Hello,

We supply unmanned airframes to firms that build aerial mapping systems. They add their own autopilot, radio and video link and sell the whole to surveyors. We need a twin-motor fixed-wing FPV plane of 2,240 mm span, the class these systems are built round. We expect to take 3,000 a year.

Crews work from fields and tracks. There is no runway and no launch equipment. They land on grass or, where there is no room, under a parachute. The parachute must get out even when the aircraft is hardly moving. Allow for 5 g when it opens.

Ready to fly, with battery, parachute and our standard camera, it should weigh 4.6 kg. Some customers will put up to 0.8 kg in the camera's place; the mass may rise by the difference, but the aircraft must still stand a 4 g pull-up. Surveys are flown at 18 m/s with the camera looking straight down, and it must manage 80 km/h against wind.

These items are fixed:
- battery: 18.5 V, 10 Ah, 165 x 65 x 52 mm, 1.2 kg
- camera: 102 x 58 x 40 mm, lens 46 mm across and 15 mm long, 290 g
- parachute: 1.8 m, 190 g, a soft pack of about 0.6 litre
- autopilot: 55 x 34 x 12 mm

Taken apart for a car, no piece may be longer than 1.2 m. One person must be able to rig it with hand tools that fit a pocket, and change the battery with none. It flies in dry weather from -10 to 40 °C and stands in strong sun. The crew must be able to see which way it is heading.

We can pay about 450 euros for the airframe with motors, speed controllers and servos, without the items listed above.

Please send us a proposal.

Kind regards

---

## What the flights ask of the airframe

The heaviest case replaces the 290 g camera with 0.8 kg: 4.6 + 0.51 = 5.1 kg. At 4 g the wings lift 5.1 x 9.81 x 4 = 200 N, or 100 N each. A parachute opening at 5 g pulls with 250 N.

A chord of 236 mm, kept to about three quarters of the span, gives 0.49 m². At 4.6 kg and 18 m/s the lift coefficient is 2 x 45.1 / (1.225 x 18² x 0.49) = 0.46. The wing is set 1.5° nose-up against boom and tailplane, so that the pod and the camera fly level at that speed. With a maximum coefficient of 1.2 it stalls at about 11 m/s, so a hand throw needs full power. Turning blades can cut the thrower, so the autopilot must start them only after the aircraft leaves the hand; that throw is to be tested.

## Where wings, motors and tail go

| Choice | Taken | Weighed against it |
|---|---|---|
| Wing | two plug-in panels, 987 mm over foam and root rib | One piece is 2,240 mm long and breaks the 1.2 m limit |
| Propellers | ahead of the wing | Behind it, about 0.16 kg a side moves some 300 mm aft. The balance moves 0.32 x 300 / 4.6 = 21 mm, and the battery can win back only 4 mm |
| Tail | tailplane on top of the fin, 319 mm above the belly | At boom height its tips lie in the slipstream, which reaches in to 189 mm from the centre and up to about 243 mm |
| Shells | moulded foam | Hand-laid glass or carbon takes hours per aircraft, which 450 euros won't carry |
| Parachute | thrown out by a spring | A pack drawn out by the airflow stays in its bay at low speed |

There are no wheels. The aircraft is thrown by two finger pockets in the belly, 76 mm apart and just ahead of the balance point, and lands on its belly. The lens ends about 14 mm inside the skin.

## Dense foam, made hollow

The foam weighs 150 g/L. Solid wings would hold about 4.5 litres each, or 1.35 kg a pair before spars. Each wing is therefore an upper shell with a 3.2 mm skin and a lower cover with a 3.7 mm skin, with ribs between. The pod has 5 mm walls and 6 mm ribs.

## Getting 100 N from each wing into the pod

One carbon tube, 16 mm outside and 14 mm inside, runs through both wings and the pod. With the lift about 0.4 m outside the root, the moment is 40 N m. The section modulus is 166 mm³, so the stress is 240 MPa. Even woven carbon bears about 570 MPa in compression. A 12/10 tube would see 455 MPa and bend 2.5 times as far.

The joiner runs in a bonded 18 mm centre sleeve, held by plywood side plates and the root plates. An 8 mm rear joiner sets the incidence. A thumb screw from inside the pod keeps each wing on. The wing connector floats 1 mm, so it carries no flight load. Beyond the joiner a 12 x 2 mm carbon strip takes over. There about 51 N acts 0.27 m further out: 13.8 N m, or 287 MPa in the strip alone.

The boom is also a 16/14 tube. A sleeve between the rear bulkhead and a former takes its bending; a split clamp only keeps it from sliding or turning. The tail can be set 15 mm either way.

## Thrust and control

At 18 m/s, with an assumed lift-to-drag ratio of 8, drag is 5.6 N and thrust power 101 W. At 50% propeller efficiency each motor gives 101 W. At about 7,900 rpm that is 0.12 N m, against 0.44 N m continuous and 0.59 N m peak. At 80 km/h a 152 mm pitch needs at least 8,800 rpm; the 650 rpm/V motor turns 12,000 unloaded.

The propellers turn opposite ways. The right one has left-hand threads, so drag tightens both nuts.

The ailerons load their servos most. At 22 m/s, with an assumed hinge moment coefficient of 0.25, 296 Pa x 0.0144 m² x 0.044 m x 0.25 = 0.047 N m, against 0.065 N m continuous.

## A parachute that needs no airflow

A servo arm holds the lid's hook. Once it is free, a spring-hinged paddle under the pack swings through 60°. Its spring falls from 0.80 to 0.42 N m and gives 0.64 J. In level flight, lifting pack and paddle takes at most 0.19 J, and the rest throws the pack.

The bridle bypasses the floor and pulls on two webbing strops round the centre sleeve, 125 N each. With the side plates 49.5 mm outside the strops, the sleeve sees 6.2 N m, or 31 MPa.

## Battery, balance and wiring

The battery is strapped to a deck under the front hatch. Sliding it 10 mm moves the balance by 1.2 / 4.6 x 10 = 2.6 mm. Three pairs of strap slots let the straps follow it. A 0.8 kg payload adds 0.51 kg up to 70 mm behind the balance point, which moves up to 0.51 x 70 / 5.1 = 7 mm aft. The battery wins back 4 mm, so the stability left must be worked out before release.

The system draws up to 82 A through a 90 A plug to a fused power board, then through 14 AWG pairs to the wing plugs. A separate 5 V, 8 A regulator feeds the servos. Signal leads run over the joiners and the wings' heavy leads under them. The tail lead has slack, so its plug comes out with the boom and is parted there.

There is no stop button, and the battery plug lies between the propellers. The motors' 80 A therefore also run through a 90 A arming plug on the pod's roof, about 110 mm behind the blades. The crew reaches it from behind the wing and pulls it before anyone touches battery or propellers. It stands 19 mm out of the roof, just ahead of the lid, so the parachute tests must also show that the bridle clears it.

The video link has two seats, both reached through the front hatch with the battery out. The pilot's camera, of the common 19 mm square size, is pushed into the nose from behind and taped. The wall ahead of it is 8 mm thick, so a lens 8 mm long ends flush and has a clear view. The transmitter is strapped to a 30 x 52 mm plate beside the battery, in the air that runs from chin to tail. The deck ends 50 mm from the centre and the pod's wall begins at 86 mm, which leaves 36 mm for the plate's 30.

## How each family is made at 3,000 a year

| Pieces | Material | Process and what it asks |
|---|---|---|
| Pod halves, hatches, wings, covers, tail, control surfaces | foam | fused in two-part moulds, the wings' with a slide for the motor's seat; ribs run out to the walls so that cores draw |
| Visor, lid, latch case, root plates and ribs, collar, tail seat | ASA, for the sun | injection moulded, thin even walls |
| Motor cups, boom clamp | PA6-GF30 | injection moulded, with heat-set inserts |
| Horns, skid; latch bolt | PA6; acetal | injection moulded |
| Deck, bulkheads, side plates, floors, tray, transmitter plate | plywood, mostly 3 mm | laser cut, tabs and slots, no tools to pay for |
| Motor cross mounts | aluminium 6061-T6 | laser cut, drilled, anodised |
| Collets; drivers and spinner nuts | aluminium 7075-T6; 6061-T6 | turned |
| Pushrods; latch spring | stainless steel 304 | bent wire; coiled wire |
| Power board | FR4 | etched and soldered |
| Joiners, sleeves, boom | carbon tube | bought to length |

Motors, controllers, servos, propellers, hinges and connectors are bought. One root plate serves both sides.

## Building and rigging order

The plywood frame is glued up with its electronics and ejector. The centre sleeve is pushed through side plates and strops, and the frame goes into one pod half. Clamp, latch and arming socket follow, then the second half, the transmitter's plate and the root plates.

In the field the boom slides in, and the camera comes up from below on a tray with two screws. Then the wings slide on, and the battery goes in through the hatch. Then the propellers go on, with the arming plug out. It goes in last, just before the throw.

## Verdict on each target

| Target | Verdict |
|---|---|
| Span 2,240 mm | met, 2 x 1,120 mm |
| FPV plane | seats met, for a 19 mm camera and a transmitter of up to 30 x 52 mm; picture and range to be tested |
| 4.6 kg ready to fly | estimated at 4.63 kg, 30 g over, without leads, glue, the pilot's camera and transmitter; the 30 g, all these and what the changes below add must be saved elsewhere; to be weighed |
| 0.8 kg payload at 4 g | joiner met, 240 MPa against 570 MPa; balance to be worked out; strip and whole wing to be tested |
| Level camera at 18 m/s; 80 km/h | to be tested in flight |
| Launch without runway or equipment | thrust, and height lost before 11 m/s, to be worked out; then to be tested |
| Landing on grass | not met while a blade can strike; then to be tested |
| Parachute out at low speed | not met while a failed 5 V rail keeps it in; then to be tested |
| Landing under the parachute | about 6.3 m/s at 5.1 kg, with an assumed drag coefficient of 0.8; to be tested |
| 5 g opening | strops and sleeve met, 125 N on 2 kN webbing and 31 MPa against 570 MPa; bonds to be tested |
| Given battery, camera, parachute, autopilot | met: the first, second and last are drawn at the given sizes, and the pack has about 92 x 151 x 43 mm, or 0.6 litre |
| Pieces under 1.2 m | met, longest 1,020 mm |
| Pocket tools | met: a 2.5 mm hex key with a long arm, since the boom clamp's screws lie up to about 55 mm deep, and a pin for the spinner nuts; rigging by one person is to be tried |
| Battery change without tools | met: sliding latch, hook-and-loop straps, plug pulled by hand |
| 3,000 a year | mould cycle times and number of moulds to be worked out |
| -10 to 40 °C, sun | to be tested |
| Heading visible | black visor in front, orange lid and tail fittings; to be tested |
| 450 euros | not costed; foam shells, laser-cut frame and shared parts serve it |

These weak spots stay open:
- A 254 mm propeller with a blade straight down reaches 11 mm below the belly and can strike on landing. A 229 mm one just clears with the wings level. Folding propellers must replace the fixed ones; their thrust and room beside the wing have to be worked out.
- The parachute catch shares the 5 V rail and has no back-up supply. If the rail fails, the aircraft can fall on someone, so the catch needs its own 5 V battery and a trigger for that case. Pulling the arming plug must disarm this trigger too, or every battery change would throw the pack. What the trigger watches, and where it and its battery sit, have to be worked out. The model below has neither this nor the folding propellers yet, and both hold up its release.
- The autopilot and the wings' thumb screws lie just behind the hatch opening, so fingers must reach them under its rear edge, and the autopilot past the arming plug's two leads. If a hand can't get in, the opening must run further aft.

design.py (build123d, millimetres) builds the pieces and their assembly, and ends with product, the parts list, where each made piece names the folder of its shop programs. Part 1 of 4:

FILE: design.py
"""Twin-motor foam survey aircraft, 2240 mm span. x runs along the left wing, y aft from the nose, z up from the belly."""

import math
from functools import cache

from build123d import *


# ---- General
EDGE = 3.2  # trailing edges, the least that the foam mould fills
GLUE = 0.1  # bond line round what lies in the foam
SEAM = 0.6  # gap round the hatch
PLY = 3  # frame plywood
SCREW_HOLE, SUNK_HEAD = 3.4, 6.72  # clearance hole for M3; countersink for ISO 10642 M3
INSERT_HOLE, INSERT_L = 4, 4  # for an M3 heat-set insert
DRILL_POINT = 0.3  # length of a 118 degree point, in diameters
LEAD_IN = 0.4  # chamfer on tube ends and bores
FAR = 150  # reach of a cut that runs right out
DRAFT = math.tan(math.radians(1))
UP, DOWN = (Align.CENTER, Align.CENTER, Align.MIN), (Align.CENTER, Align.CENTER, Align.MAX)

# ---- Pod. Rows: y, half width, bottom, top, height of the widest line, fullness above and below
POD = [(0, 11, 59, 81, 70, 2, 2), (8, 32, 48, 100, 73, 2.2, 2.3), (30, 61, 33, 124, 79, 2.4, 2.5), (70, 86, 16, 148, 86, 2.5, 2.5),
       (130, 103, 3, 167, 94, 2.5, 2.5), (200, 110, 0, 179, 100, 2.5, 2.4), (280, 110, 0, 185, 104, 2.5, 2.3), (360, 108, 1, 187, 106, 2.4, 2.3),
       (440, 104, 8, 190, 108, 2.4, 2.3), (520, 95, 24, 189, 110, 2.4, 2.3), (590, 80, 46, 179, 112, 2.3, 2.3), (650, 59, 67, 163, 112, 2.3, 2.3),
       (700, 38, 84, 146, 113, 2.2, 2.2), (735, 22, 94, 133, 113, 2, 2), (744, 16, 98, 128, 113, 2, 2)]
POD_WALL, CABIN_END = 5, 635
NOSE_DIMPLE = (18, 3)  # across, deep
GRIP = (38, 296, 356, 18, 12)  # finger pockets for the throw: x of their floor, y from and to, top, radius
FAIRING = (-42, 335, 88, 26)  # its foot on the pod: nose, tail, thickness, thickness at the tail
FAIRING_Z, FAIRING_RISE = 111, 1.7  # the foot rises aft with the pod
SILL_Z = 114  # the hatch's lower edge
HATCH_FRONT = (62, 44, 133)  # y at the sill; y and z on the crown
HATCH_REAR = (229, 292, 185)
HATCH_CORNER = 25
DIMPLE = (117, 232, 119, 12)  # finger dimple: centre and radius
VISOR_FRONT = [(0, 108), (28, 114), (50, 135), (67, 169), (76, 200), (81, 231)]
VISOR_REAR = [(79, 232), (71, 215), (58, 204), (35, 196), (0, 193)]
VISOR_HOLE = (17, 184, 7)
VISOR_T = 1.2
LID_FRONT, LID_REAR, LID_HALF = 361, 620, 63
LID_CORNERS = (42, 60)  # radii in front and behind
LID_T, LID_LAP = 1.5, 12
LID_RIB = (484, 512, 5, 2.5)  # from y, to y, width, height
SKIN_GAP = 0.15  # under the shells that lie on the foam

# ---- Wing, in its own frame: y from the leading edge, z from the chord
WING_LE, WING_Z = 286, 114
INCIDENCE = 1.5  # leading edge up against boom and tailplane: at 18 m/s the pod flies level with the elevator within a degree of neutral
WING = Pos(0, WING_LE, WING_Z) * Rot(-INCIDENCE, 0, 0)
CHORD, THICK, CAMBER = 236, 27, 7.3
SIDE_X = 130  # the pod's flat for the root plate
PLATE_T, PLATE_RIM = 3, 9
RIB_T, RIB_SKIRT, RIB_WALL = 2, 12, 1.5
ROOT_X = SIDE_X + PLATE_T + RIB_T
TIP = [(830, 0, CHORD, 0), (860, 1, 233, 1), (900, 9, 228, 5), (960, 34, 224, 13), (1020, 61, 222, 22), (1050, 75, 219, 28), (1080, 89, 198, 31),
       (1100, 99, 173, 33), (1115, 112, 148, 33), (1120, 120, 138, 33)]  # x, leading edge, trailing edge, rise
FLAP_X, FLAP_Y, FLAP_SLOT = (207, 422), 200, 3
AILERON_X, AILERON_Y, AILERON_Z = (480, 810), 192, 3
MOTOR_X, NACELLE_BLEND = 316, 8
NACELLE = [(-51, 32, -32, 32, 0, 2, 2), (-47, 35, -35, 35, 0, 2, 2), (-30, 40, -39, 40, 0, 2.1, 2.1), (15, 45, -46, 46, 0, 2.1, 2.3), (65, 41, -44, 40, 0, 2.1, 2.4),
           (115, 30, -32, 27, 0, 2, 2.4), (150, 16, -11, 13, 0, 2, 2.2), (158, 7, -3, 6, 0, 2, 2)]

# ---- Tail
BOOM_D, BOOM_BORE, BOOM_Z, BOOM_Y = 16, 14, 113, (512, 1178)
COLLAR_Y, COLLAR_CONE, COLLAR_D, COLLAR_SLEEVE = 1053, 13, (21, 34), 14
FOOT = [(COLLAR_Y + COLLAR_CONE, 17, 96, 130, 113, 2, 2), (1085, 19, 93, 134, 113, 2, 2), (1120, 18, 92, 135, 113, 2, 2), (1180, 14, 96, 132, 113, 2.2, 2.2),
        (1230, 8, 101, 127, 113, 2.4, 2.4), (1250, 3, 106, 125, 114, 2.4, 2.4)]
FIN_TOP = 307
FIN = [(116, 1069, 1240, 28, 2 * EDGE), (128, 1070, 1257, 25, 2 * EDGE), (145, 1077, 1264, 22, EDGE), (175, 1094, 1265, 22, EDGE), (230, 1118, 1265, 22, EDGE),
       (275, 1138, 1266, 22, EDGE), (293, 1141, 1266, 24, EDGE), (FIN_TOP, 1134, 1266, 29, EDGE)]  # z, leading edge, trailing edge, thickness, edge's thickness
RUDDER_Y, RUDDER_Z, RUDDER_H, RUDDER_RAKE = 1214, 129, 169, 3
TAIL_Z, ELEVATOR_Y, ELEVATOR_HALF = 319, 1235, 205
TAILPLANE = [(0, 1143, 1270, 12), (ELEVATOR_HALF + 5, 1171, 1270, 8), (221, 1177, 1270, 7), (228, 1191, 1269, 4), (231, 1206, 1266, 2)]  # x, edges, thickness
CROWN = [(1123, 5, 315, 323, 318, 2, 2), (1129, 11, 311, 328, 317, 2.2, 2.6), (1146, 16, 310, 333, 317, 2.4, 3), (1175, 17, 310, 335, 317, 2.4, 3),
         (1205, 16, 310, 333, 317, 2.4, 3), (1228, 11, 311, 326, 317, 2.2, 3), (1233, 8, 312, 323, 317, 2, 3)]
SEAT_H, SEAT_REAR, SEAT_WALL = 6, 1221, 2
SKID = (1192, 1208, 93, 108, 3)  # y from, y to, bottom, top, thickness

# ---- Propeller. Rows: radius, leading edge, trailing edge, thickness, rake aft
BLADE = [(7, -4, 4, 3.4, 0), (20, -11, 10, 4, 0), (36, -14, 11, 3.4, 0), (56, -15, 10, 2.8, 1), (80, -15, 6, 2.2, 3), (102, -12, 3, 1.6, 5), (117, -7, 1, 1.1, 6), (127, 0, 2, 0.5, 7)]
PITCH, HUB_D, HUB_H = 152, 20, 10
PROP_ANGLE = (0, 12)  # left, right

# ---- Hatch latch, and the lid's hinge and catch
LATCH_Y, LATCH_Z = 295, 186
LATCH = (22, 28, 7.4)  # case: width, length, height
LATCH_WALL, LATCH_ROOF, LATCH_TRAVEL = 1.5, 4, 4
BOLT_T, BOLT_NOSE, BOLT_OUT, BOLT_REAR, KNOB_Y, KNOB_D = 3, 10, 3, 16, 6, 4
BOLT_Z = -LATCH_ROOF - 0.2 - BOLT_T
SPRING_D, SPRING_WIRE, SPRING_COILS, SPRING_Y, SPRING_FREE = 3, 0.4, 17, 10, 21  # 3.4 N shut, 6.4 N open
SPRING_FITTED = LATCH[1] - LATCH_WALL - SPRING_Y
STRIKER = (35, 2, 12)
LUG_Z, LUG_LEAD = 173, (4, 6)  # the underside of the hatch's lug, and the lead-in on each of its sides
TONGUE = (30, 55, 27.5)  # width, length, slope
TONGUE_AT = Pos(0, 42, 117) * Rot(TONGUE[2], 0, 0)
HATCH_LIFT = 20
LID_AT = Pos(0, 624, 172.2) * Rot(-16, 0, 0) * Rot(0, 0, 180)  # on the hinge's axis: y runs ahead along the skin, z out of it
LID_HINGE_W, LID_LEAF, LID_LEAF_Z, LID_COIL, LID_OPEN = 34, 16, -2.8, (6.5, 17, 1), 185  # coil: outside, length, wire
HOOK_BASE, HOOK_LIP = (34, 358, 390, 184, 2.5), (2.4, 1.4)  # base: width, y from and to, underside, thickness; lip: length, height
HOOK_W, HOOK_STEM, HOOK_TOE, HOOK_PLAY = 16, 2.5, (374.5, 3), 0.3  # toe: y of its tip, thickness

# ---- Parachute's ejector and bridle
EJECTOR_Y, EJECTOR_OPEN, EJECTOR_COIL = 578, 60, (12, 29, 2)  # coil: outside, length, wire
EJECTOR_W, EJECTOR_LEAF, EJECTOR_KNUCKLE, EJECTOR_PIN, EJECTOR_LUG = 56, (7, 27, 1.5), (8, 6), 4, 11  # leaf: from, to, thickness; knuckle: across, long
EJECTOR_HOLES = (42, 20)  # apart, and from the axis
PADDLE, PADDLE_Z, PADDLE_WINDOW = (8, 176), 2, (125, 32, 80)  # from and to, and its underside, from the axis; window: middle, width, length
CHUTE_HALF, CHUTE_Y, CHUTE_H, CHUTE_R, CATCH_ROOM = 46, (397, 548), 48, (15, 30, 14), 395  # radii: in front, behind, on top
STROP_X, STROP, STROP_L, STROP_EYE, STROP_SLOPE, STROP_SLOT = 34, (10, 1.2), 44, 4, 45, (361, 384)

# ---- Plywood frame
FRAME_X, DECK_Z, TRAY_Z, PLATFORM_Z, FLOOR_Z = 85, 23, 30, 100, 138
FRAME_Z, FLOOR_TOP = TRAY_Z + PLY, FLOOR_Z + PLY
BULKHEAD_Y = (364, 489)
SLOT_PLAY = 0.2
DECK, DECK_WINDOW = [(40, 86), (50, 120), (50, BULKHEAD_Y[0])], (305, 60, 90)  # window: y, width, length
CAMERA_FRAME_HALF, CAMERA_WINDOW = 57, (66, 106)
TRAY, TRAY_R, TRAY_SCREW_X, TRAY_WELL, TRAY_POCKET = (102, 112), 8, 43, 9, 8
TEE_NUT = (4, 4, 13, 1, 5.3)  # thread, height, flange, sheet, barrel
FLOOR, FLOOR_WINDOWS, FLOOR_BAY = [(FRAME_X, 354), (FRAME_X, 498), (72, 535), (54, 612)], (436, 52, 42, 88), (30, 502)  # windows: y, pitch, width, length; bay: half width, front
SIDE_PLATE, SIDE_WINDOW = [(252, 92), (345, 92), (358, 82), (498, 82), (498, FLOOR_Z), (285, FLOOR_Z), (252, 112)], (428, 96, 96, 14)
BULKHEAD = [(54, DECK_Z), (74, 38), (FRAME_X - PLY, 56), (FRAME_X - PLY, FLOOR_Z)]
BULKHEAD_WINDOW = [(56, 44), (70, 62), (70, 88)]
REAR_BULKHEAD = [(54, FRAME_Z), (74, 56), (FRAME_X - PLY, 78), (FRAME_X - PLY, FLOOR_Z)]
REAR_WINDOW, LEAD_NOTCH = [(48, 44), (64, 62), (70, 78), (70, 96)], (44, 18, 12)  # notch: x, width, depth
FOOT_TAB, HEAD_TAB, SIDE_TAB = 40, (66, 16), (88, 104)  # head tabs: x, width
FORMER = (64, 54, 14)  # width, height, corner
PLATFORM, PLATFORM_TAB = [(48, 252), (54, 228), (FRAME_X - PLY, 228), (FRAME_X - PLY, 273), (52, 273), (52, BULKHEAD_Y[0] + PLY)], (265, 14)  # tab: y, width
PLATFORM_WINDOW = (349, 56, 14)  # y, width, length
EJECTOR_AT = Pos(0, EJECTOR_Y, FLOOR_Z + PLY / 2) * Rot(0, 0, 180)  # on the hinge's axis: y runs ahead

# ---- Foam ribs in the cabin
FOAM_RIB, BATTERY_STOP = 6, (72, 40)  # the stop ahead of the deck: its front, its top
DECK_RIBS, SIDE_RIBS, BAY_RIBS = (107, 152, 197, 243, GRIP[1] - 3, BULKHEAD_Y[0]), (262, 366, 490), (LID_FRONT - 2, 425, 490, 545)
LATCH_BOSS, HINGE_BOSS_Y, COAMING_END = (276, 358), 606, 504  # the latch's boss also holds the arming socket
LOCK_PILLAR = 20  # a square boss round the wing lock, which carries its pull from the side plate to the root plate
PEGS, PEG_D, PEG_H = [(79, 30), (331, 179.5), (495, 26), (644, 148), (644, 80)], 6, 6
VENTS = [(52, 72), (545, 580)]  # cooling air in under the chin, out under the tail

# ---- Payload and electrics
BATTERY, BATTERY_Y = (65, 165, 52), 185
STRAP_Y, STRAP_SPAN = (130, 175, 220), 80  # the slots also take six cells of 16 Ah, 77 x 193 x 66, which lie against the bulkhead
STRAP_W, STRAP_T, BATTERY_PAD = 20, 1.2, (50, 130, 1)
CAMERA, CAMERA_Y, CAMERA_STRAPS, LENS_D, LENS_H = (58, 102, 40), 428, (-38, 38), 46, 15
PAD_T, PAD_R, PAD_HOLE, PAD_NECK = 3, 2, LENS_D + 4, CAMERA_STRAPS[1] - STRAP_W / 2 - 4
PAD_OUTLINE = [(26, -CAMERA[1] / 2), (26, -PAD_NECK), (31, -PAD_NECK), (31, PAD_NECK), (26, PAD_NECK), (26, CAMERA[1] / 2)]
VOLTS = 18.5
BOARD, BOARD_R, BOARD_Y, BOARD_HOLES, SPACER_H = (64, 46, 1.6), 3, 277, (55, 37), 3
BOARD_Z = PLATFORM_Z + PLY + SPACER_H
BOARD_PADS = (28, -9, 9, 1)  # x of the wire pads; y of the regulator's, the plus and the minus
PAD_PITCH, SENSE_AT, SOCKET_OUT = 4.4, (17, -17.5), 11
XT90, XT90_PITCH, XT90_HOLE, XT90_GRIP = (20.8, 27, 10.4), 10.9, 3.8, 18
SOCKET_PINS_Y = 24.6 - BOARD[1] / 2 - SOCKET_OUT  # the XT90PW's pins stand 24.6 behind its mouth
ARMING, ARMING_PADS_Y, ARMING_LANE = (341, 188), 13, 140  # the motors' arming socket in the roof: y of its front, z of its mouth; its leads' place on the board and height over the autopilot
PILOT_CAMERA = (19, 14, 8, 20)  # its seat in the nose: body across, lens across, y of the body's front, y where the foam ends
TRANSMITTER, TRANSMITTER_AT = (30, 52), (67, 174.5, 40)  # the video transmitter's plate, on two raised ribs beside the battery
AUTOPILOT, AUTOPILOT_Y = (55, 34, 12), 320
PIN_PITCH, LEAD_PLUG, LEAD_PLUG_IN, XT30 = 2.54, (2.6, 14), 6, (10.2, 5.2)  # plug: thickness, length
PORTS = {"left throttle": (22, 10), "left aileron": (13, 10), "right aileron": (-13, 10), "right throttle": (-22, 10), "catch": (17.5, 2), "camera": (9, 2),
         "receiver": (22, -10), "sense": (13, -10), "tail": (0, 10), "satellites": (-6, 2), "regulator": (-20, -10)}  # on the autopilot's top
WIDE_PORTS = {"tail": "Four-way plug", "satellites": "Six-way plug", "regulator": "Rail plug"}  # the others have three pins
LANE_Z, POWER_LANE, POWER_D = 130, (40, 44), 3.4  # the signal leads run over the joiners; x of plus and minus, which run under them
TIE_Y, TIE = 328, (2.5, 1)
REGULATOR, RECEIVER, UNIT_AT = (22, 43, 11), (20, 40, 11), (67, 251)
GPS_D, GPS_H, GPS_AT = 40, 10, (-50, 522)
CATCH_LEAD_X = PORTS["catch"][0]
TAIL_LEAD_D, TAIL_PLUG, TAIL_NOSE, TAIL_SOCKET_L = 3.2, (11, 22), (8, 8), 14  # plug and its nose: across, long

# ---- Wing joint and spars
SPAR_Z = 6.5
MAIN_Y, MAIN_D, MAIN_BORE, MAIN_HALF = 66, 16, 14, 510
REAR_Y, REAR_D, REAR_BORE, REAR_HALF = 150, 8, 6, 320
SLEEVE_WALL, SLEEVE_PLAY, SLEEVE_OVER, REAR_FLOAT = 1, 0.15, 0.2, 1  # the joiners end against foam, which takes up their length
JOINERS = [(MAIN_Y, MAIN_D, MAIN_HALF), (REAR_Y, REAR_D, REAR_HALF)]
CENTRE_HALF, SLEEVE_D = SIDE_X + PLATE_T - SLEEVE_OVER, MAIN_D + 2 * SLEEVE_WALL  # the sleeve through the pod ends in the root plates
STRIP = (370, 825, 51, 53, 0.5, 12.5)  # carbon strip 12 x 2: its box
LOCK_Y, LOCK_Z, LOCK_L, LOCK_BOSS = 20, 4, 60, (9, 8)
PLUG_Y, PLUG_Z, PLUG_BODY, PLUG_FLANGE, PLUG_NOSE = 108, 7, (14, 30, 10), (1, 38, 12.4), (13, 24, 7)
SOCKET_FLANGE, SOCKET_FLOAT, NOSE_LEAD, MOUTH_LEAD = (1.5, 42, 20), 1, (2.5, 1.2), 0.8  # the nose's lead-in: long, deep
GROOVE = (520, 88, 128, 0.5, 13.5)  # x at its end, y from and to, z from and to
LEAD_Y = 121
PLUG_PINS = {"throttle": (95, 10), "black": (100, PLUG_Z), "red": (106, PLUG_Z), "aileron": (LEAD_Y, 8.5)}  # y and z, the same in plug and socket

# ---- The wing is an upper shell and a lower cover, with ribs between them, which brings the dense foam to the wing's weight
WING_SKIN, COVER_SKIN, WING_RIB = 3.2, 3.7, 3.8
COVER, CELL_START, CELL_ROWS = (0.05, 0.74), 152, 5  # the cover's edges in parts of the chord; the hollow runs from this x through so many rows of the tip
WING_RIBS, BEDS = (210, 266, 366, 440, 512, 590, 670, 750, 828, 925), (12, 6)  # beds: their width under the two sleeves
SERVO_BOSS_BOX, HUMP_Y = (523, 569, 112), (20, 122)  # solid round the aileron's servo: x from and to, front; the hollow in the nacelle

# ---- Controller's bay
BAY, BAY_Z = (34, 110), -12  # width, rear end
ESC, ESC_Y = (60, 26, 11), 52
ESC_COVER, ESC_COVER_T = (44, -14, 116), 1.2
CLEAT, CLEATS, CLEAT_PILOT = (40, 14, 6), [(7, -39), (103, -27)], 1.6  # the cover's screws go into these: y, underside

# ---- Motor and propeller adapter; z points ahead from the motor's base
MOTOR_Y = -12.5
MOTOR_D, MOTOR_H, MOTOR_BASE, SHAFT_D, SHAFT_END = 35, 38, 4, 4, 49
STATOR_D, STATOR_H, STATOR_Z, TUBE_D = 28, 16, 13, 13
MOTOR_BEARING, MOTOR_BEARING_Z = (11, 4), (2, 27)  # 694ZZ
MOTOR_HOLES = [(9.5, 45), (12.5, 135), (9.5, 225), (12.5, 315)]  # the 19 by 25 cross: radius, angle
CROSS_T, CROSS_ARM, CROSS_HUB, CROSS_R = 3, 9, 22, 22
CUP_D, CUP_WALL, CUP_FLOOR, CUP_MOUTH, CUP_BOSS = 60, 2, 3, 39.5, (8, 3)
CUP_BACK = -CROSS_T - CUP_FLOOR
COLLET_Z, COLLET_D, COLLET_LAND, COLLET_NECK, COLLET_SLIT = 39.5, 8.4, 1.5, 6.8, (0.8, 9)
STUD_D, STUD_END, THREAD_L, STUD_CHAMFER = 6, 68, 13, 0.7
DRIVER_D, DRIVER_H, DRIVER_CHAMFER, CONE_L = 16, 6, 2, 5
COLLET_L, COLLET_BORE = STUD_END - COLLET_Z, SHAFT_END - COLLET_Z + 1
HUB_Z = COLLET_Z + COLLET_LAND + DRIVER_H
WASHER = (18, 1.6)
NUT_D, NUT_L, NUT_LAND, NUT_TIP, NUT_THREAD, NUT_DRILL, NUT_CROSS = 14, 23, 6, 4, 11, (5, 14), (2.5, 18.5)

# ---- Servos and linkages. A surface's frame: x aft from its hinge, y along it, z out on the horn's side
SERVO_L, SERVO_W, SERVO_AX, SERVO_UP, SERVO_DOWN, SERVO_EARS, SERVO_EAR_T, SERVO_BOSS = 22.8, 12.2, 6.1, 6.8, 15.9, 32.3, 2.5, 4
ARM_R, ARM_Z, ARM_T, ARM_TIP, ARM_SCREW, SPLINE_D = 15, 14.25, 1.5, 3, 5, 4.8
SERVO_LEAD_Z = 4 - SERVO_DOWN
ROD_D, ROD_L, ROD_STEP, ROD_BEND, ROD_TAIL, ROD_THREAD, ROD_SHORT = 1.4, 60, 3.5, 2.1, 4, 12, 13
HORN_HOLE, HORN_EYE, HORN_T, HORN_PAD = (6, 17), 1.7, 2, (7, 24, 16, 1.5, 3)  # pad: x from and to, width, z from and to
HINGE_W, HINGE_LEAF, HINGE_R, HINGE_GAP = 16, 14, 1.4, 0.5
THROW, RUDDER_THROW = 20, 25
CATCH_AT = Pos(0, LID_FRONT + 1 + GLUE + SERVO_W / 2, FLOOR_TOP + SERVO_DOWN)  # the lid's servo stands on the parachute floor, against the rib
TOE_Z = CATCH_AT.position.Z + ARM_Z - ARM_T / 2 - HOOK_PLAY
AILERON = Plane((0, AILERON_Y, AILERON_Z), (0, 1, 0), (0, 0, -1)).location
ELEVATOR = Plane((0, ELEVATOR_Y, TAIL_Z), (0, 1, 0), (0, 0, -1)).location
RUDDER = Pos(HINGE_R - 1, RUDDER_Y, RUDDER_Z) * Rot(-RUDDER_RAKE, 0, 0) * Plane((0, 0, 0), (0, 1, 0), (-1, 0, 0)).location
AILERON_HINGES, ELEVATOR_HINGES, RUDDER_HINGES = (505, 645, 785), (-170, -60, 60, 170), (-62, -145)
AILERON_LINK = (562, 1, 0, (-1, 0, 0))  # horn's place on the hinge, way of the servo's shaft, slope of the rod, way of the lead
ELEVATOR_LINK = (-27.5, -1, 50, (0, 0, 1))
RUDDER_LINK = (-34, -1, -2, (1, 0, 0))

# ---- Boom clamp and tail fixings
CLAMP_Y, CLAMP_L, CLAMP_W, CLAMP_WALL, CLAMP_GAP, CLAMP_HOLES, CLAMP_BOSS = 665, 60, 39, 3, 3.2, (40, 29), 2.4
CLAMP_CELL = 26  # the foam is hollow for this length between the clamp's two beds
CLAMP_HEEL = (1.5, 1.4)  # a rib under each flange's edge, which the screws lever against: width, height
KEY, TAIL_TRAVEL = (3, 30, 2), 15  # the tail is set within this travel each way, and pulls out for transport
BOOM_SLEEVE_Y = (BULKHEAD_Y[1] - 2, CABIN_END)
SEAT_Z = FIN_TOP + SEAT_H
SEAT_SCREWS, SEAT_PEG, TAIL_PLATE = (1170, 1208), (8, 10), (22, 60, 2)
SEAT_Y, SEAT_HEAD_Z = sum(SEAT_SCREWS) / 2, SEAT_Z + TAIL_PLATE[2]
TAIL_STRIP = (-190, 190, 1181, 1183, SEAT_HEAD_Z, SEAT_HEAD_Z + 6)  # carbon strip 6 x 2: its box
FIN_DUCT = [(1177, 108), (1189, 108), (1191, 215), (1196, 236), (1196, 256), (1186, 256), (1180, 225), (1180, 121), (1177, 121)]
FIN_CELL, FIN_CELL_NOSE = [(1060, 146), (1134, 146), (1134, 175), (1172, 175), (1172, 286), (1060, 286)], 9  # the hollow ahead of servos and duct


# ======== Forms that several pieces share

def block(x0, x1, y0, y1, z0, z1):
    return Solid.make_box(x1 - x0, y1 - y0, z1 - z0, Plane((x0, y0, z0)))


def bar(start, way, d, length, end_d=None):
    """A round bar from start along way; with end_d, a cone."""
    plane = Plane(start, z_dir=way)
    return Solid.make_cone(d / 2, end_d / 2, length, plane) if end_d else Solid.make_cylinder(d / 2, length, plane)


def prism(plane, corners, a, b):
    """The polygon on that plane, from a to b along its normal."""
    return Solid.extrude(plane.offset(a) * Face(Wire.make_polygon(corners)), plane.z_dir * (b - a))


def both_sides(half):
    """A symmetric outline from its half at x >= 0."""
    return [*half, *((-x, y) for x, y in reversed(half) if x)]


def flipped(place):
    """The same place on the right side, for a piece that is symmetric about its own y = 0."""
    plane, over = Plane(place), lambda v: Vector(-v.X, v.Y, v.Z)
    return Plane(over(plane.origin), over(plane.x_dir), over(plane.z_dir)).location


def in_wing(y, z=SPAR_Z):
    """The aircraft's y and z of a place in the wing's frame."""
    return tuple((WING * Pos(0, y, z)).position)[1:]


def mirrored(shape):
    with BuildPart() as other:
        mirror(shape, about=Plane.YZ)
    return other.part


def even(rows, count):
    """Rows at even steps, on curves that pass through the given ones and never overshoot them."""
    steps = [math.hypot(b[0] - a[0], max(abs(v - u) for u, v in zip(a[1:4], b[1:4]))) for a, b in zip(rows, rows[1:])]
    rates = [[(v - u) / h for u, v in zip(a, b)] for a, b, h in zip(rows, rows[1:], steps)]
    slopes = [rates[0], *([2 * p * q / (p + q) if p * q > 0 else 0 for p, q in zip(a, b)] for a, b in zip(rates, rates[1:])), rates[-1]]
    out = []
    for i in range(count):
        s, k = i * sum(steps) / (count - 1), 0
        while k < len(steps) - 1 and s > steps[k]:
            s, k = s - steps[k], k + 1
        t, h = s / steps[k], steps[k]
        out.append([(1 + 2 * t) * (1 - t) ** 2 * a + t * (1 - t) ** 2 * h * p + t * t * (3 - 2 * t) * b + t * t * (t - 1) * h * q
                    for a, b, p, q in zip(rows[k], rows[k + 1], slopes[k], slopes[k + 1])])
    return out


def spindle(rows, count, grow=0.0, x=0.0, short=(0, 0)):
    """A smooth body along y through rounded sections, grown outward by grow, and so many sections short at its ends."""
    rows, rings = even(rows, count), []
    for k, (y, half, z0, z1, mid, above, below) in list(enumerate(rows))[short[0]:count - short[1]]:
        a, b = rows[max(k - 1, 0)], rows[min(k + 1, count - 1)]
        side, down, up = (grow * min(math.hypot(1, (b[i] - a[i]) / (b[0] - a[0])), 2) for i in (1, 2, 3))
        points = []
        for angle in range(210, 570, 15):
            c, s = math.cos(math.radians(angle)), math.sin(math.radians(angle))
            n, high = (above, z1 + up - mid) if s > 0 else (below, mid - z0 + down)
            r = (abs(c) ** n + abs(s) ** n) ** (-1 / n)
            points.append(Vector(x + (half + side) * r * c, y, mid + high * r * s))
        rings.append(Wire(Edge.make_spline(points, periodic=True, parameters=list(range(25)))))
    return Solid.make_loft(rings)


def aerofoil(nose, tail, thick, camber=0.0, grow=0.0, edge=EDGE, steps=range(-10, 11)):
    """Points from the trailing edge over the top, round the nose and back."""
    def at(t):
        s, q = t * t, abs(t) ** 1.5
        half = 5 * thick * (0.2969 * abs(t) - 0.126 * s - 0.3516 * s ** 2 + 0.2843 * s ** 3 - 0.1036 * s ** 4) + edge / 2 * abs(t)
        return Vector(nose + (tail - nose) * s, 4 * camber * q * (1 - q) - math.copysign(half, t))
    points = []
    for k in steps:
        way = (at(k / 10 + 1e-3) - at(k / 10 - 1e-3)).normalized()
        points.append(at(k / 10) + Vector(way.Y, -way.X) * grow)
    return points


def section(plane, points):
    """The closed outline of an aerofoil on that plane."""
    points = [plane.from_local_coords(p) for p in points]
    return Wire([Edge.make_spline(points, parameters=list(range(len(points)))), Edge.make_line(points[-1], points[0])])


def root_section(x, grow=0.0):
    """The wing's section at x, grown all round; the trailing edge moves aft by the rib's wall at most."""
    return section(Plane.YZ.offset(x), aerofoil(0, CHORD + min(grow, RIB_WALL + GLUE), THICK, CAMBER, grow))


@cache
def pod_skin(grow=0.0):
    return spindle(POD, 36, grow)


@cache
def nacelle_skin(grow=0.0, x=MOTOR_X):
    return spindle(NACELLE, 24, grow, x)


def dimple(side):
    x, y, z, r = DIMPLE
    return Pos(side * x, y, z) * Rot(0, 0, 90 - 90 * side) * Solid.make_sphere(r)


def cabin_ribs():
    """Ribs under the deck, behind the side plates and round the parachute, and bosses; each runs out to the wall, so that the core draws."""
    rib, top, (x, y, z, r) = FOAM_RIB / 2, 2 * FAR, DIMPLE
    whole = [(0, PILOT_CAMERA[3], 0, top), (BATTERY_STOP[0], DECK[0][1] - GLUE, 0, BATTERY_STOP[1]), (BULKHEAD_Y[0] + rib, COAMING_END, 0, FRAME_Z), (*LATCH_BOSS, LUG_Z, top), (HINGE_BOSS_Y, CABIN_END, FLOOR_TOP, top)]
    whole += [(at - rib, at + rib, 0, DECK_Z) for at in DECK_RIBS] + [(at - rib, at + rib, FLOOR_TOP, top) for at in BAY_RIBS]
    outer = [(GRIP[0] - POD_WALL, GRIP[1], BULKHEAD_Y[0], 0, DECK_Z), (x - r - POD_WALL, y - r - 4, y + r + 4, z - r - 3, z + 30)]
    outer += [(FRAME_X, at - rib, at + rib, 0, FLOOR_TOP) for at in SIDE_RIBS]
    outer += [(TRANSMITTER_AT[0] - TRANSMITTER[0] / 2, at - rib, at + rib, 0, TRANSMITTER_AT[2]) for at in DECK_RIBS[1:3]]
    outer += [(FRAME_X, *(at + way * LOCK_PILLAR / 2 for at in in_wing(LOCK_Y, LOCK_Z) for way in (-1, 1)))]
    return [TONGUE_AT * block(-FAR, FAR, -FAR, TONGUE[1] + 4, 0, FAR), *(block(-FAR, FAR, *box) for box in whole), *(block(a, b, *box) for at, *box in outer for a, b in ((at, FAR), (-FAR, -at)))]


@cache
def cabin():
    """The room in the pod, which runs out into the left fairing, and a cell between the two beds of the boom's clamp."""
    with BuildPart() as room:
        add(spindle(POD, 36, -POD_WALL, short=(1, 3)))
        add(WING * Solid.extrude(Face(section(Plane.YZ.offset(FRAME_X / 2), aerofoil(0, CHORD - 4, THICK, CAMBER, PLATE_RIM + 2 - POD_WALL))), (SIDE_X - POD_WALL - SOCKET_FLANGE[0] - FRAME_X / 2, 0, 0)))
        add([block(-FAR, FAR, a, b, 0, 2 * FAR) for a, b in ((CABIN_END, CLAMP_Y - CLAMP_CELL / 2), (CLAMP_Y + CLAMP_CELL / 2, POD[-1][0]))], mode=Mode.SUBTRACT)
        add(cabin_ribs(), mode=Mode.SUBTRACT)
    return room.part


def pod_side(y, z):
    """The x of the pod's left side."""
    rows = even(POD, 36)
    a, b = next((a, b) for a, b in zip(rows, rows[1:]) if b[0] > y)
    _, half, z0, z1, mid, above, below = (u + (v - u) * (y - a[0]) / (b[0] - a[0]) for u, v in zip(a, b))
    n, high = (above, z1 - mid) if z > mid else (below, mid - z0)
    return half * (1 - abs((z - mid) / high) ** n) ** (1 / n)


def fairing():
    """The wing's fairing rises from just under the pod's skin and curves out to the root plate."""
    nose, tail, thick, edge = FAIRING
    foot = [Vector(WING_LE, FAIRING_Z) + p.rotate(Axis.Z, FAIRING_RISE) for p in (*aerofoil(nose, tail, thick, CAMBER, edge=edge), Vector(tail + edge / 2, 0))]
    flat = [Vector(in_wing(p.X, p.Y)) for p in (*aerofoil(0, CHORD + 1, THICK, CAMBER, PLATE_RIM + 2), Vector(CHORD + PLATE_RIM - 2, 0))]

    def ring(t, x=None):
        places = [(p.X, p.Y) for p in (b + (a - b) * (1 - t) * (1 - 0.7 * t) for a, b in zip(foot, flat))]
        points = [Vector(x or (pod_side(y, z) - 1.5) * (1 - t * t) + SIDE_X * t * t, y, z) for y, z in places]
        return Wire(Edge.make_spline(points, periodic=True, parameters=list(range(len(points) + 1))))
    rings, root = [ring(k / 6) for k in range(7)], ring(0, 30)
    return Solid(Shell([Face(root), *Shell.make_loft([root, rings[0]], ruled=True).faces(), *Shell.make_loft(rings).faces(), Face(rings[-1])]))


def grip_pocket():
    x, front, rear, top, r = GRIP
    with BuildPart() as pocket:
        with BuildSketch(Plane.YZ.offset(x)):
            with Locations(((front + rear) / 2, 0)):
                RectangleRounded(rear - front, 2 * top, r)
        extrude(amount=FAR)
    return pocket.part


@cache
def pod_form():
    """The left half of the pod with its wing fairing, solid."""
    with BuildPart() as form:
        add(pod_skin())
        add(fairing())
        add([dimple(1), grip_pocket()], mode=Mode.SUBTRACT)
        split(bisect_by=Plane.YZ)
    return form.part


def hatch_zone(gap):
    """All that lies above the sill between the hatch's seams, drawn in by gap."""
    (y0, y1, z1), (y2, y3, z3) = HATCH_FRONT, HATCH_REAR
    lean = lambda a, b, z, top: a + (b - a) * (top - SILL_Z) / (z - SILL_Z)
    top = z3 + 15
    seams = [(y0 + gap, SILL_Z), (y2 - gap, SILL_Z), (lean(y2, y3, z3, top) - gap, top), (lean(y0, y1, z1, top) + gap, top)]
    lug = STRIKER[0] / 2 + SEAM - gap
    with BuildPart() as zone:
        with BuildSketch(Plane.YZ) as side:
            Polygon(*seams, align=None)
            fillet(side.vertices().group_by(Axis.Y)[0], HATCH_CORNER)
        extrude(amount=FAR, both=True)
        add(block(-lug, lug, y2, LATCH_Y - gap, z3 - 30, top))
    return zone.part


def tray_zone(grow, top):
    """The camera tray's outline, grown by grow, from below the belly up to top."""
    with BuildPart() as zone:
        with BuildSketch(Plane.XY.offset(top)):
            with Locations((0, CAMERA_Y)):
                RectangleRounded(TRAY[0] + 2 * grow, TRAY[1] + 2 * grow, TRAY_R + grow)
        extrude(amount=-top - 20)
    return zone.part


def visor_zone():
    with BuildPart() as zone:
        with BuildSketch(Plane.XY.offset(SILL_Z + 20)):
            with BuildLine():
                front = Spline(both_sides(VISOR_FRONT[::-1]))
                rear = Spline(both_sides(VISOR_REAR))
                Line(front @ 0, rear @ 0)
                Line(front @ 1, rear @ 1)
            make_face()
            with Locations(VISOR_HOLE[:2]):
                Circle(VISOR_HOLE[2] / 2, mode=Mode.SUBTRACT)
        extrude(amount=100, dir=(0, 0, 1))
    return zone.part


def lid_zone(inset, floor):
    """The lid's outline, drawn in by inset, from the height floor upward."""
    with BuildPart() as zone:
        with BuildSketch(Plane.XY.offset(floor)) as plan:
            with Locations((0, (LID_FRONT + LID_REAR) / 2)):
                Rectangle(2 * (LID_HALF - inset), LID_REAR - LID_FRONT - 2 * inset)
            fillet(plan.vertices().group_by(Axis.Y)[0], LID_CORNERS[0] - inset)
            fillet(plan.vertices().group_by(Axis.Y)[-1], LID_CORNERS[1] - inset)
        extrude(amount=100)
    return zone.part


@cache
def wing_form():
    """The left wing with its nacelle, solid."""
    with BuildPart() as form:
        add(Solid.extrude(Face(root_section(ROOT_X)), (TIP[0][0] - ROOT_X, 0, 0)))
        add(nacelle_skin())
        fillet(form.edges(Select.NEW), NACELLE_BLEND)
        add(Solid.make_loft([section(Plane.YZ.offset(x).shift_origin((x, 0, rise)), aerofoil(nose, tail, THICK * (tail - nose) / CHORD, CAMBER * (tail - nose) / CHORD))
                             for x, nose, tail, rise in even(TIP, 20)]))
    return form.part


def fin_section(z, nose, tail, thick, edge, grow=0.0):
    return section(Plane((0, 0, z), (0, 1, 0), (0, 0, 1)), aerofoil(nose, tail, thick, grow=grow, edge=edge))


@cache
def fin_blade():
    return Solid.make_loft([fin_section(*row) for row in even(FIN, 18)])


@cache
def fin_form():
    with BuildPart() as form:
        add(fin_blade())
        add(spindle(FOOT, 14))
    return form.part


@cache
def tailplane_form():
    rib = lambda x, nose, tail, thick: section(Plane((x, 0, TAIL_Z), (0, 1, 0), (1, 0, 0)), aerofoil(nose, tail, thick))
    with BuildPart() as form:
        add(Solid.make_loft([rib(*row) for row in TAILPLANE[:2]], ruled=True))
        add(Solid.make_loft([rib(*row) for row in even(TAILPLANE[1:], 7)]))
        mirror(about=Plane.YZ)
    return form.part


# ======== Linkages

def linkage(along, way, slope, lead):
    """Places of horn, clevis, rod, servo arm and servo in a surface's frame. The arm stands square to the rod."""
    c, s, shaft = math.cos(math.radians(slope)), math.sin(math.radians(slope)), Vector(0, way, 0)
    aft, out = Vector(c, 0, -s), Vector(s, 0, c)
    pin = Vector(HORN_HOLE[0], along, HORN_HOLE[1])
    eye = pin - aft * ROD_L - shaft * ROD_STEP
    axis = eye - out * ARM_R - shaft * ARM_Z
    return {"horn": Pos(0, along, 0), "clevis": Plane(pin, aft, shaft).location, "rod": Plane(eye, aft, shaft).location,
            "arm": Plane(axis, out, shaft).location, "servo": Plane(axis, lead, shaft).location}


def servo_seat(a, b, lead=22, swing=14):
    """A pocket for a servo on its side, with its arm and lead, from a to b across it; swing is the arm's room on the side away from the lead."""
    tail, ear = SERVO_AX - SERVO_L - GLUE, (SERVO_EARS - SERVO_L) / 2
    return [block(tail, SERVO_AX + GLUE, a, b, -SERVO_DOWN - GLUE, SERVO_UP + GLUE), block(tail - ear, SERVO_AX + GLUE + ear, a, b, -GLUE, SERVO_EAR_T + GLUE),
            block(SERVO_AX, lead, a, b, SERVO_LEAD_Z - 3, SERVO_LEAD_Z + 3), block(-swing, 14, a, b, SERVO_UP, ARM_Z + 6)]


def hinge_seats(places):
    w, reach = HINGE_W / 2 + 2 * GLUE, HINGE_LEAF + 2 * GLUE
    return [cut for y in places for cut in (block(-reach, reach, y - w, y + w, HINGE_R - 1, 30), block(-2.2, 2.2, y - w, y + w, -30, 30))]


def surface_zone(a, b, throw):
    """A control surface from a to b along its hinge, bevelled for its throw."""
    back = HINGE_GAP + 30 * math.tan(math.radians(throw + 4))
    return prism(Plane.XZ, [(HINGE_GAP, 0), (back, 30), (80, 30), (80, -30), (back, -30)], -b, -a)


def surface_seats(hinges, link):
    x0, x1, w, z0, _ = HORN_PAD
    return [*hinge_seats(hinges), block(0, x1 + GLUE, link[0] - w / 2 - GLUE, link[0] + w / 2 + GLUE, z0, 30)]


def make_servo_case():
    mid = SERVO_AX - SERVO_L / 2
    with BuildPart() as case:
        with Locations((mid, 0, -SERVO_DOWN)):
            Box(SERVO_L, SERVO_W, SERVO_UP + SERVO_DOWN, align=UP)
        fillet(case.edges().filter_by(Axis.Z), 0.6)
        with BuildSketch():
            with Locations((mid, 0)):
                RectangleRounded(SERVO_EARS, SERVO_W, 1)
                with GridLocations(27.8, 1, 2, 1):
                    Circle(1, mode=Mode.SUBTRACT)
        extrude(amount=SERVO_EAR_T)
        with BuildSketch(Plane.XY.offset(SERVO_UP)):
            Circle(5.8)
            with Locations((-6.6, 0)):
                Circle(2.8)
        extrude(amount=SERVO_BOSS)
        with Locations((0, 0, SERVO_UP + SERVO_BOSS)):
            Hole(SPLINE_D / 2 + 0.05, 3)
    return case.part


def make_servo_output():
    with BuildPart() as output:
        with Locations((0, 0, ARM_Z - ARM_T / 2)):
            Cylinder(SPLINE_D / 2, ARM_Z - ARM_T / 2 - SERVO_UP - SERVO_BOSS + 2.95, align=DOWN)
            Hole(1, ARM_SCREW - 0.5)  # M2
    return output.part


def make_servo_arm():
    """It sits on the 21-tooth spline."""
    top = ARM_Z + ARM_T / 2
    with BuildPart() as arm:
        with Locations((0, 0, top)):
            Cylinder(3.6, top - SERVO_UP - SERVO_BOSS - 0.3, align=DOWN)
        Cylinder(SPLINE_D / 2, top - ARM_T, align=UP, mode=Mode.SUBTRACT)
        with BuildSketch(Plane.XY.offset(top - ARM_T)):
            Polygon((0, -3), (ARM_R + 1, -2), (ARM_R + 1, 2), (0, 3), align=None)
            with Locations((ARM_R + ARM_TIP - 2, 0)):
                Circle(2)
            with Locations((ARM_R, 0), (ARM_R - 3, 0), (ARM_R - 6, 0)):
                Circle(0.75, mode=Mode.SUBTRACT)
        extrude(amount=ARM_T)
        Hole(1.1)
    return arm.part


def make_pushrod():
    """A Z bend for the servo arm, M1.6 for the clevis."""
    end = ROD_L - ROD_SHORT
    with BuildPart() as rod:
        with BuildLine() as path:
            FilletPolyline((-ROD_BEND - ROD_TAIL, 0, -ROD_STEP), (0, 0, -ROD_STEP), (0, 0, ROD_STEP), (end, 0, ROD_STEP), radius=ROD_BEND)
        with BuildSketch(Plane((end, 0, ROD_STEP), z_dir=(1, 0, 0))):
            Circle(ROD_D / 2)
        sweep(path=path.line)
        add(bar((end, 0, ROD_STEP), (-1, 0, 0), 1.6, ROD_THREAD))
    return rod.part


def make_clevis():
    with BuildPart() as clevis:
        with BuildSketch(Plane.XY.offset(-2.2)):
            with Locations((-4.5, 0)):
                SlotOverall(14, 4)
        extrude(amount=4.4)
        add(bar((-22, 0, 0), (1, 0, 0), 4.4, 13))
        add([block(-8, 3, -3, 3, -HORN_T / 2 - 0.1, HORN_T / 2 + 0.1), bar((-22, 0, 0), (1, 0, 0), 1.6, 12)], mode=Mode.SUBTRACT)
        Cylinder(0.75, 4)
    return clevis.part


def make_horn():
    (x, z), (x0, x1, w, z0, z1) = HORN_HOLE, HORN_PAD
    with BuildPart() as horn:
        with BuildSketch(Plane.XZ):
            Polygon((x0 + 0.3, z1 - 0.5), (x1 - 2, z1 - 0.5), (x + 2.5, z + 2), (x - 3.1, z - 0.8), align=None)
            with Locations((x, z)):
                Circle(3.2)
                Circle(HORN_EYE / 2, mode=Mode.SUBTRACT)
        extrude(amount=HORN_T / 2, both=True)
        with BuildSketch(Plane.XZ):
            with Locations(((x0 + x1) / 2, (z0 + z1) / 2)):
                Rectangle(x1 - x0, z1 - z0)
        extrude(amount=w / 2, both=True, taper=0.6)
    return horn.part


def hinge_leaf(way, knuckles):
    with BuildPart() as leaf:
        with BuildSketch(Plane.XY.offset(HINGE_R - 1)):
            with Locations((way * (HINGE_LEAF + 1.8) / 2, 0)):
                Rectangle(HINGE_LEAF - 1.8, HINGE_W)
                with GridLocations(1, 8, 1, 2):
                    Circle(1.2, mode=Mode.SUBTRACT)
        extrude(amount=1)
        for a, b in knuckles:
            add([bar((0, a, 0), (0, 1, 0), 2 * HINGE_R, b - a), block(*sorted((way * 0.7, way * 2)), a, b, HINGE_R - 1, HINGE_R - 0.2)])
        add(bar((0, -HINGE_W / 2, 0), (0, 1, 0), 1 if way < 0 else 1.1, HINGE_W), mode=Mode.ADD if way < 0 else Mode.SUBTRACT)
    return leaf.part


def make_hinge_fixed_leaf():
    return hinge_leaf(-1, [(-HINGE_W / 2, -4.1), (4.1, HINGE_W / 2)])


def make_hinge_moving_leaf():
    return hinge_leaf(1, [(-4, 4)])


# ======== Pod

def frame_seats():
    """Grooves in the foam where the bulkheads' edges reach it."""
    return [prism(Plane.XZ, both_sides(half), -y - PLY - GLUE, -y + GLUE) for half, y in zip((BULKHEAD, REAR_BULKHEAD), BULKHEAD_Y)]


def nose_dimple():
    across, deep = NOSE_DIMPLE
    r = (across ** 2 / 4 + deep ** 2) / (2 * deep)
    return Pos(0, deep - r, POD[0][4]) * Rot(0, 0, -90) * Solid.make_sphere(r)


def socket_room():
    """The wing socket floats here, its flange trapped under the root plate."""
    around = lambda x0, size: block(x0, FAR, *(at + way * (full / 2 + SOCKET_FLOAT) for at, full in zip((PLUG_Y, PLUG_Z), size[1:]) for way in (-1, 1)))
    return [WING * around(FRAME_X, PLUG_BODY), WING * around(SIDE_X - SOCKET_FLANGE[0] - 2 * GLUE, SOCKET_FLANGE)]


def clamp_screws():
    return [(CLAMP_Y + i * CLAMP_HOLES[0] / 2, BOOM_Z + k * CLAMP_HOLES[1] / 2) for i in (-1, 1) for k in (-1, 1)]

def pod_rooms():
    """All that the core forms in the left half, but for the seats of hatch, latch and lid."""
    (w, length, h), half, (hook_w, hook_y, _, hook_z, _) = LATCH, LID_HINGE_W / 2 + 2 * GLUE, HOOK_BASE
    flange, (y0, y1) = CLAMP_GAP / 2 + CLAMP_WALL + CLAMP_BOSS, (CLAMP_Y - CLAMP_L / 2 - GLUE, CLAMP_Y + CLAMP_L / 2 + GLUE)
    side = lambda y, z, d: WING * bar((FRAME_X - 5, y, z), (1, 0, 0), d, FAR)
    rooms = [cabin(), hatch_zone(0), lid_zone(LID_LAP, FLOOR_TOP), tray_zone(SEAM, FRAME_Z), nose_dimple(), *frame_seats()]
    rooms += [TONGUE_AT * block(-TONGUE[0] / 2 - 1, TONGUE[0] / 2 + 1, -1, 30, -10, GLUE)]
    rooms += [block(-w / 2 - GLUE, w / 2 + GLUE, LATCH_Y - 1, LATCH_Y + length + GLUE, LATCH_Z - h - LATCH_WALL, 2 * FAR)]
    rooms += [LID_AT * cut for cut in (block(-half, half, -4.2, LID_LEAF + 4, -5.5, 20), block(-half, half, -0.5 - GLUE, 0.5 + GLUE, -LID_LEAF - 2 - GLUE, 0), block(-10, 10, 0, 3.6, -15, 0))]
    rooms += [block(-hook_w / 2 - 0.5, hook_w / 2 + 0.5, hook_y - 0.5, CATCH_ROOM, hook_z, 2 * FAR), block(-22, 22, LID_FRONT + 1, CATCH_ROOM, FLOOR_TOP, 2 * FAR)]
    rooms += [block(-12, 12, a, b, -20, 70) for a, b in VENTS]
    (body, lens, front, rear), mid = PILOT_CAMERA, POD[0][4]
    rooms += [block(-body / 2 - GLUE, body / 2 + GLUE, front, rear + 1, mid - body / 2 - GLUE, mid + body / 2 + GLUE), bar((0, -1, mid), (0, 1, 0), lens + 2 * GLUE, front + 2)]
    rooms += [block(-XT90[0] / 2 - GLUE, XT90[0] / 2 + GLUE, ARMING[0] - GLUE, ARMING[0] + XT90[2] + GLUE, ARMING[1] - XT90[1] - 1, 2 * FAR)]
    rooms += [side(MAIN_Y, SPAR_Z, SLEEVE_D + 2 * GLUE), side(REAR_Y, SPAR_Z, REAR_D + 2), side(LOCK_Y, LOCK_Z, 6), *socket_room()]
    rooms += [bar((0, CABIN_END - 5, BOOM_Z), (0, 1, 0), BOOM_D + 0.4, FAR), block(-KEY[0] / 2 - 0.3, KEY[0] / 2 + 0.3, CLAMP_Y, POD[-1][0] + 5, BOOM_Z, BOOM_Z + BOOM_D / 2 + KEY[2] + 0.3)]
    rooms += [bar((0, y0, BOOM_Z), (0, 1, 0), BOOM_D + 2 * CLAMP_WALL + 2 * GLUE, y1 - y0), block(-flange, flange, y0, y1, BOOM_Z - CLAMP_W / 2 - GLUE, BOOM_Z + CLAMP_W / 2 + GLUE)]
    return rooms + [bar((0, y, z), (1, 0, 0), INSERT_HOLE, flange + 2) for y, z in clamp_screws()]


def pod_pegs(way, play=0.0):
    return [bar((-way, y, z), (way, 0, 0), PEG_D + play, PEG_H + 1 + play, PEG_D - 1.5 + play) for y, z in PEGS]


def right_pod_holes():
    """Sockets for the pegs, and a way for the key to the clamp's screws; as on the left, before the mirror."""
    return [*pod_pegs(1, 2 * GLUE), *(bar((0, y, z), (1, 0, 0), 7.2, FRAME_X, 6) for y, z in clamp_screws())]


@cache
def pod_shell():
    with BuildPart() as shell:
        add(pod_form())
        add(pod_rooms(), mode=Mode.SUBTRACT)
    return shell.part


def make_left_pod_half():
    with BuildPart() as half:
        add(pod_shell())
        add(pod_pegs(-1))
    return half.part


def make_right_pod_half():
    with BuildPart() as half:
        add(pod_shell())
        add(right_pod_holes(), mode=Mode.SUBTRACT)
    return mirrored(half.part)


def hatch_rooms():
    rear, half, (wide, high) = LATCH_Y - 0.4 - STRIKER[1], STRIKER[0] / 2 + GLUE, LUG_LEAD
    leads = [prism(Plane.XZ, [(side * (half - wide), LUG_Z - 1), (side * half, LUG_Z - 1), (side * half, LUG_Z + high), (side * (half - wide), LUG_Z)], -LATCH_Y, -LATCH_BOSS[0]) for side in (1, -1)]
    return [cabin(), *leads, block(-STRIKER[0], STRIKER[0], rear, LATCH_Y, SILL_Z, 2 * FAR), block(-BOLT_NOSE / 2 - 1, BOLT_NOSE / 2 + 1, rear - 2, LATCH_Y, SILL_Z, LATCH_Z - LATCH_ROOF)]


def hatch_form():
    with BuildPart() as form:
        add(pod_skin())
        add(hatch_zone(SEAM), mode=Mode.INTERSECT)
        add([dimple(1), dimple(-1)], mode=Mode.SUBTRACT)
    return form.part


def make_hatch():
    with BuildPart() as hatch:
        add(hatch_form())
        add(hatch_rooms(), mode=Mode.SUBTRACT)
    return hatch.part


def camera_hatch_form():
    """With the lens's cone and the wells for the tray's screws."""
    with BuildPart() as form:
        add(pod_skin())
        add(tray_zone(0, TRAY_Z), mode=Mode.INTERSECT)
        add([bar((0, CAMERA_Y, 0), (0, 0, 1), LENS_D + 18, TRAY_Z, LENS_D + 6), *(bar((x, CAMERA_Y, 0), (0, 0, 1), TRAY_WELL, TRAY_Z) for x in (-TRAY_SCREW_X, TRAY_SCREW_X))], mode=Mode.SUBTRACT)
    return form.part


def strap_room():
    half, long = CAMERA[0] / 2 + PLY + 1, CAMERA_STRAPS[1] + STRAP_W / 2 + 1
    return block(-half, half, CAMERA_Y - long, CAMERA_Y + long, TRAY_Z - TRAY_POCKET, TRAY_Z)


def make_camera_hatch():
    """Glued under the tray, it closes the belly."""
    with BuildPart() as hatch:
        add(camera_hatch_form())
        add(strap_room(), mode=Mode.SUBTRACT)
    return hatch.part


def make_hatch_tongue():
    with BuildPart() as tongue:
        with BuildSketch():
            with Locations((0, TONGUE[1] / 2)):
                RectangleRounded(TONGUE[0], TONGUE[1], 5)
        extrude(amount=PLY)
    return tongue.part


def make_visor():
    with BuildPart() as visor:
        add(pod_skin(SKIN_GAP + VISOR_T))
        add(visor_zone(), mode=Mode.INTERSECT)
        add(pod_skin(SKIN_GAP), mode=Mode.SUBTRACT)
    return visor.part


def lid_top():
    """The lid's outside, solid below, with its grip rib."""
    y0, y1, w, h = LID_RIB
    crown = POD[8][3] + SKIN_GAP + LID_T
    with BuildPart() as top:
        add(pod_skin(SKIN_GAP + LID_T))
        add(lid_zone(0, FLOOR_Z), mode=Mode.INTERSECT)
        with BuildSketch(Plane.XY.offset(crown - 3)):
            with Locations((0, (y0 + y1) / 2)):
                SlotOverall(y1 - y0, w, rotation=90)
        extrude(amount=h + 3, taper=14)
    return top.part


def lid_pads():
    """Flats under the lid for the hinge's leaf and the hook."""
    (w, _, rear, z, t), half = HOOK_BASE, LID_HINGE_W / 2
    leaf = block(-half, half, LID_REAR - 12, LID_REAR - 3, FLOOR_Z, 2 * FAR) & LID_AT * block(-half, half, 0, 30, LID_LEAF_Z, 10)
    return [pad & lid_top() for pad in (leaf, *(block(x, x + 3, LID_FRONT + 2, rear, z + t, z + 10) for x in (-w / 2 + 1, w / 2 - 4)))]


def make_parachute_lid():
    with BuildPart() as lid:
        add(lid_top())
        add(pod_skin(SKIN_GAP), mode=Mode.SUBTRACT)
        add(lid_pads())
    return lid.part


def make_lid_hinge_fixed_leaf():
    half, d = LID_HINGE_W / 2, LID_COIL[0]
    with BuildPart() as leaf:
        add([block(-half, half, -0.5, 0.5, -LID_LEAF - 2, -4.2), bar((-half, 0, 0), (1, 0, 0), 2, LID_HINGE_W)])
        for a, b in ((-half, 4 - half), (half - 4, half)):
            add([bar((a, 0, 0), (1, 0, 0), d, b - a), block(a, b, -0.5, 0.5, -5, 0)])
    return leaf.part


def make_lid_hinge_moving_leaf():
    half, (d, length, _) = LID_HINGE_W / 2, LID_COIL
    with BuildPart() as leaf:
        add(block(-half, half, 4.5, LID_LEAF, LID_LEAF_Z - 1, LID_LEAF_Z))
        for a, b in ((4.2 - half, -length / 2 - 0.2), (length / 2 + 0.2, half - 4.2)):
            add([bar((a, 0, 0), (1, 0, 0), d, b - a), prism(Plane.YZ, [(0, 0), (4.5, LID_LEAF_Z), (4.5, LID_LEAF_Z - 1), (0, -d / 2)], a, b)])
        add(bar((-half, 0, 0), (1, 0, 0), 2.1, LID_HINGE_W), mode=Mode.SUBTRACT)
    return leaf.part


def lid_spring_legs():
    """Root, knee and tip of the leg on the fixed leaf, and of the one under the moving leaf."""
    d, length, wire = LID_COIL
    x, r, z = length / 2 - wire, (d - wire) / 2, LID_LEAF_Z - 1 - wire / 2
    return [(-x, 1.4, 0.4 - r), (-x, (1 + wire) / 2, -6), (-x, (1 + wire) / 2, -13)], [(x, 0.5, -r), (x, 3.5, z), (x, 13, z)]


def torsion_spring(coil, legs):
    d, length, wire = coil
    with BuildPart() as spring:
        add(bar((-length / 2, 0, 0), (1, 0, 0), d, length))
        for corners in legs:
            with BuildLine() as leg:
                FilletPolyline(*corners, radius=2 * wire)
            with BuildSketch(Plane(leg.line @ 0, z_dir=leg.line % 0)):
                Circle(wire / 2)
            sweep(path=leg.line)
        add(bar((-length, 0, 0), (1, 0, 0), d - 2 * wire, 2 * length), mode=Mode.SUBTRACT)
    return spring.part


def make_lid_spring():
    """Sixteen turns, wound up by 200 degrees when the lid is shut."""
    return torsion_spring(LID_COIL, lid_spring_legs())


def ejector_leaf(way, z, knuckle_x):
    """A leaf of the ejector's hinge, ahead of the axis or behind it, with its top at z and a knuckle at each side."""
    (near, far, t), (d, long) = EJECTOR_LEAF, EJECTOR_KNUCKLE
    with BuildPart() as leaf:
        with BuildSketch(Plane.XY.offset(z)):
            with Locations((0, way * (near + far) / 2)):
                Rectangle(EJECTOR_W, far - near)
            with Locations((0, way * EJECTOR_HOLES[1])), GridLocations(EJECTOR_HOLES[0], 1, 2, 1):
                Circle(SCREW_HOLE / 2, mode=Mode.SUBTRACT)
        extrude(amount=-t)
        for x in (knuckle_x - long, -knuckle_x):
            add([bar((x, 0, 0), (1, 0, 0), d, long), block(x, x + long, *sorted((0, way * near)), z - t, z)])
    return leaf.part


def make_ejector_fixed_leaf():
    """It lies under the floor, and carries the pin and the spring's arbor."""
    d, length, wire = EJECTOR_COIL
    with BuildPart() as leaf:
        add(ejector_leaf(-1, -PLY / 2, EJECTOR_W / 2))
        add([bar((-EJECTOR_W / 2, 0, 0), (1, 0, 0), EJECTOR_PIN, EJECTOR_W), bar((-length / 2, 0, 0), (1, 0, 0), d - 2 * wire - 0.8, length)])
    return leaf.part


def make_ejector_moving_leaf():
    """It lies under the paddle; its two lugs stop on the fixed leaf."""
    long = EJECTOR_KNUCKLE[1]
    knuckle_x = EJECTOR_W / 2 - long - 0.2
    with BuildPart() as leaf:
        add(ejector_leaf(1, PADDLE_Z, knuckle_x))
        add([Rot(-EJECTOR_OPEN, 0, 0) * block(x, x + long, -EJECTOR_LUG, 0, -PLY / 2, PLY / 2) for x in (knuckle_x - long, -knuckle_x)])
        add(bar((-EJECTOR_W / 2, 0, 0), (1, 0, 0), EJECTOR_PIN + 0.1, EJECTOR_W), mode=Mode.SUBTRACT)
    return leaf.part


def ejector_spring_legs():
    """Root, knee and tip of the leg under the fixed leaf, and of the one under the moving leaf."""
    (d, length, wire), (near, far, t) = EJECTOR_COIL, EJECTOR_LEAF
    x, r = length / 2 - wire, (d - wire) / 2
    return [[(way * x, way * 0.5, 0.2 - r), (way * x, way * (near + 1), z), (way * x, way * (far - 2), z)] for way, z in ((-1, -PLY / 2 - t - wire / 2), (1, PADDLE_Z - t - wire / 2))]


def make_ejector_spring():
    """Fourteen turns, wound up by 125 degrees: 800 N mm under the shut lid, 415 at the stop."""
    return torsion_spring(EJECTOR_COIL, ejector_spring_legs())


def tapered(x0, x1, y0, y1, z, height):
    """A box from z that narrows by the draft as it rises or falls by height."""
    d = DRAFT * abs(height)
    ring = lambda g, at: Wire.make_polygon([(x0 + g, y0 + g, at), (x1 - g, y0 + g, at), (x1 - g, y1 - g, at), (x0 + g, y1 - g, at)])
    return Solid.make_loft([ring(0, z), ring(d, z + height)], ruled=True)


def hook_window():
    """The pin that reaches through the hook's base and forms the toe's top, with a lead-in on each side for the servo's arm."""
    (_, _, rear, z, t), half = HOOK_BASE, HOOK_W / 2 + 1
    ramps = prism(Plane.XZ, both_sides([(half + 1, TOE_Z - 5), (half + 1, TOE_Z - 2), (4, TOE_Z)]), -rear, -LID_FRONT)
    return tapered(-half, half, HOOK_TOE[0] - 1.5, rear - HOOK_STEM, z + t, TOE_Z - 2 - z - t) - ramps


def make_lid_hook():
    """Its lip closes the seam ahead of the lid; its toe lies under the catch servo's arm."""
    (w, front, rear, z, t), (tip, thick) = HOOK_BASE, HOOK_TOE
    with BuildPart() as hook:
        add(tapered(-w / 2, w / 2, front, rear + 1, z, t + HOOK_LIP[1]))
        add(block(-w, w, front + HOOK_LIP[0], rear + 2, z + t, z + 10), mode=Mode.SUBTRACT)
        add(tapered(-HOOK_W / 2, HOOK_W / 2, tip, rear, z, TOE_Z - thick - z))
        add(hook_window(), mode=Mode.SUBTRACT)
    return hook.part
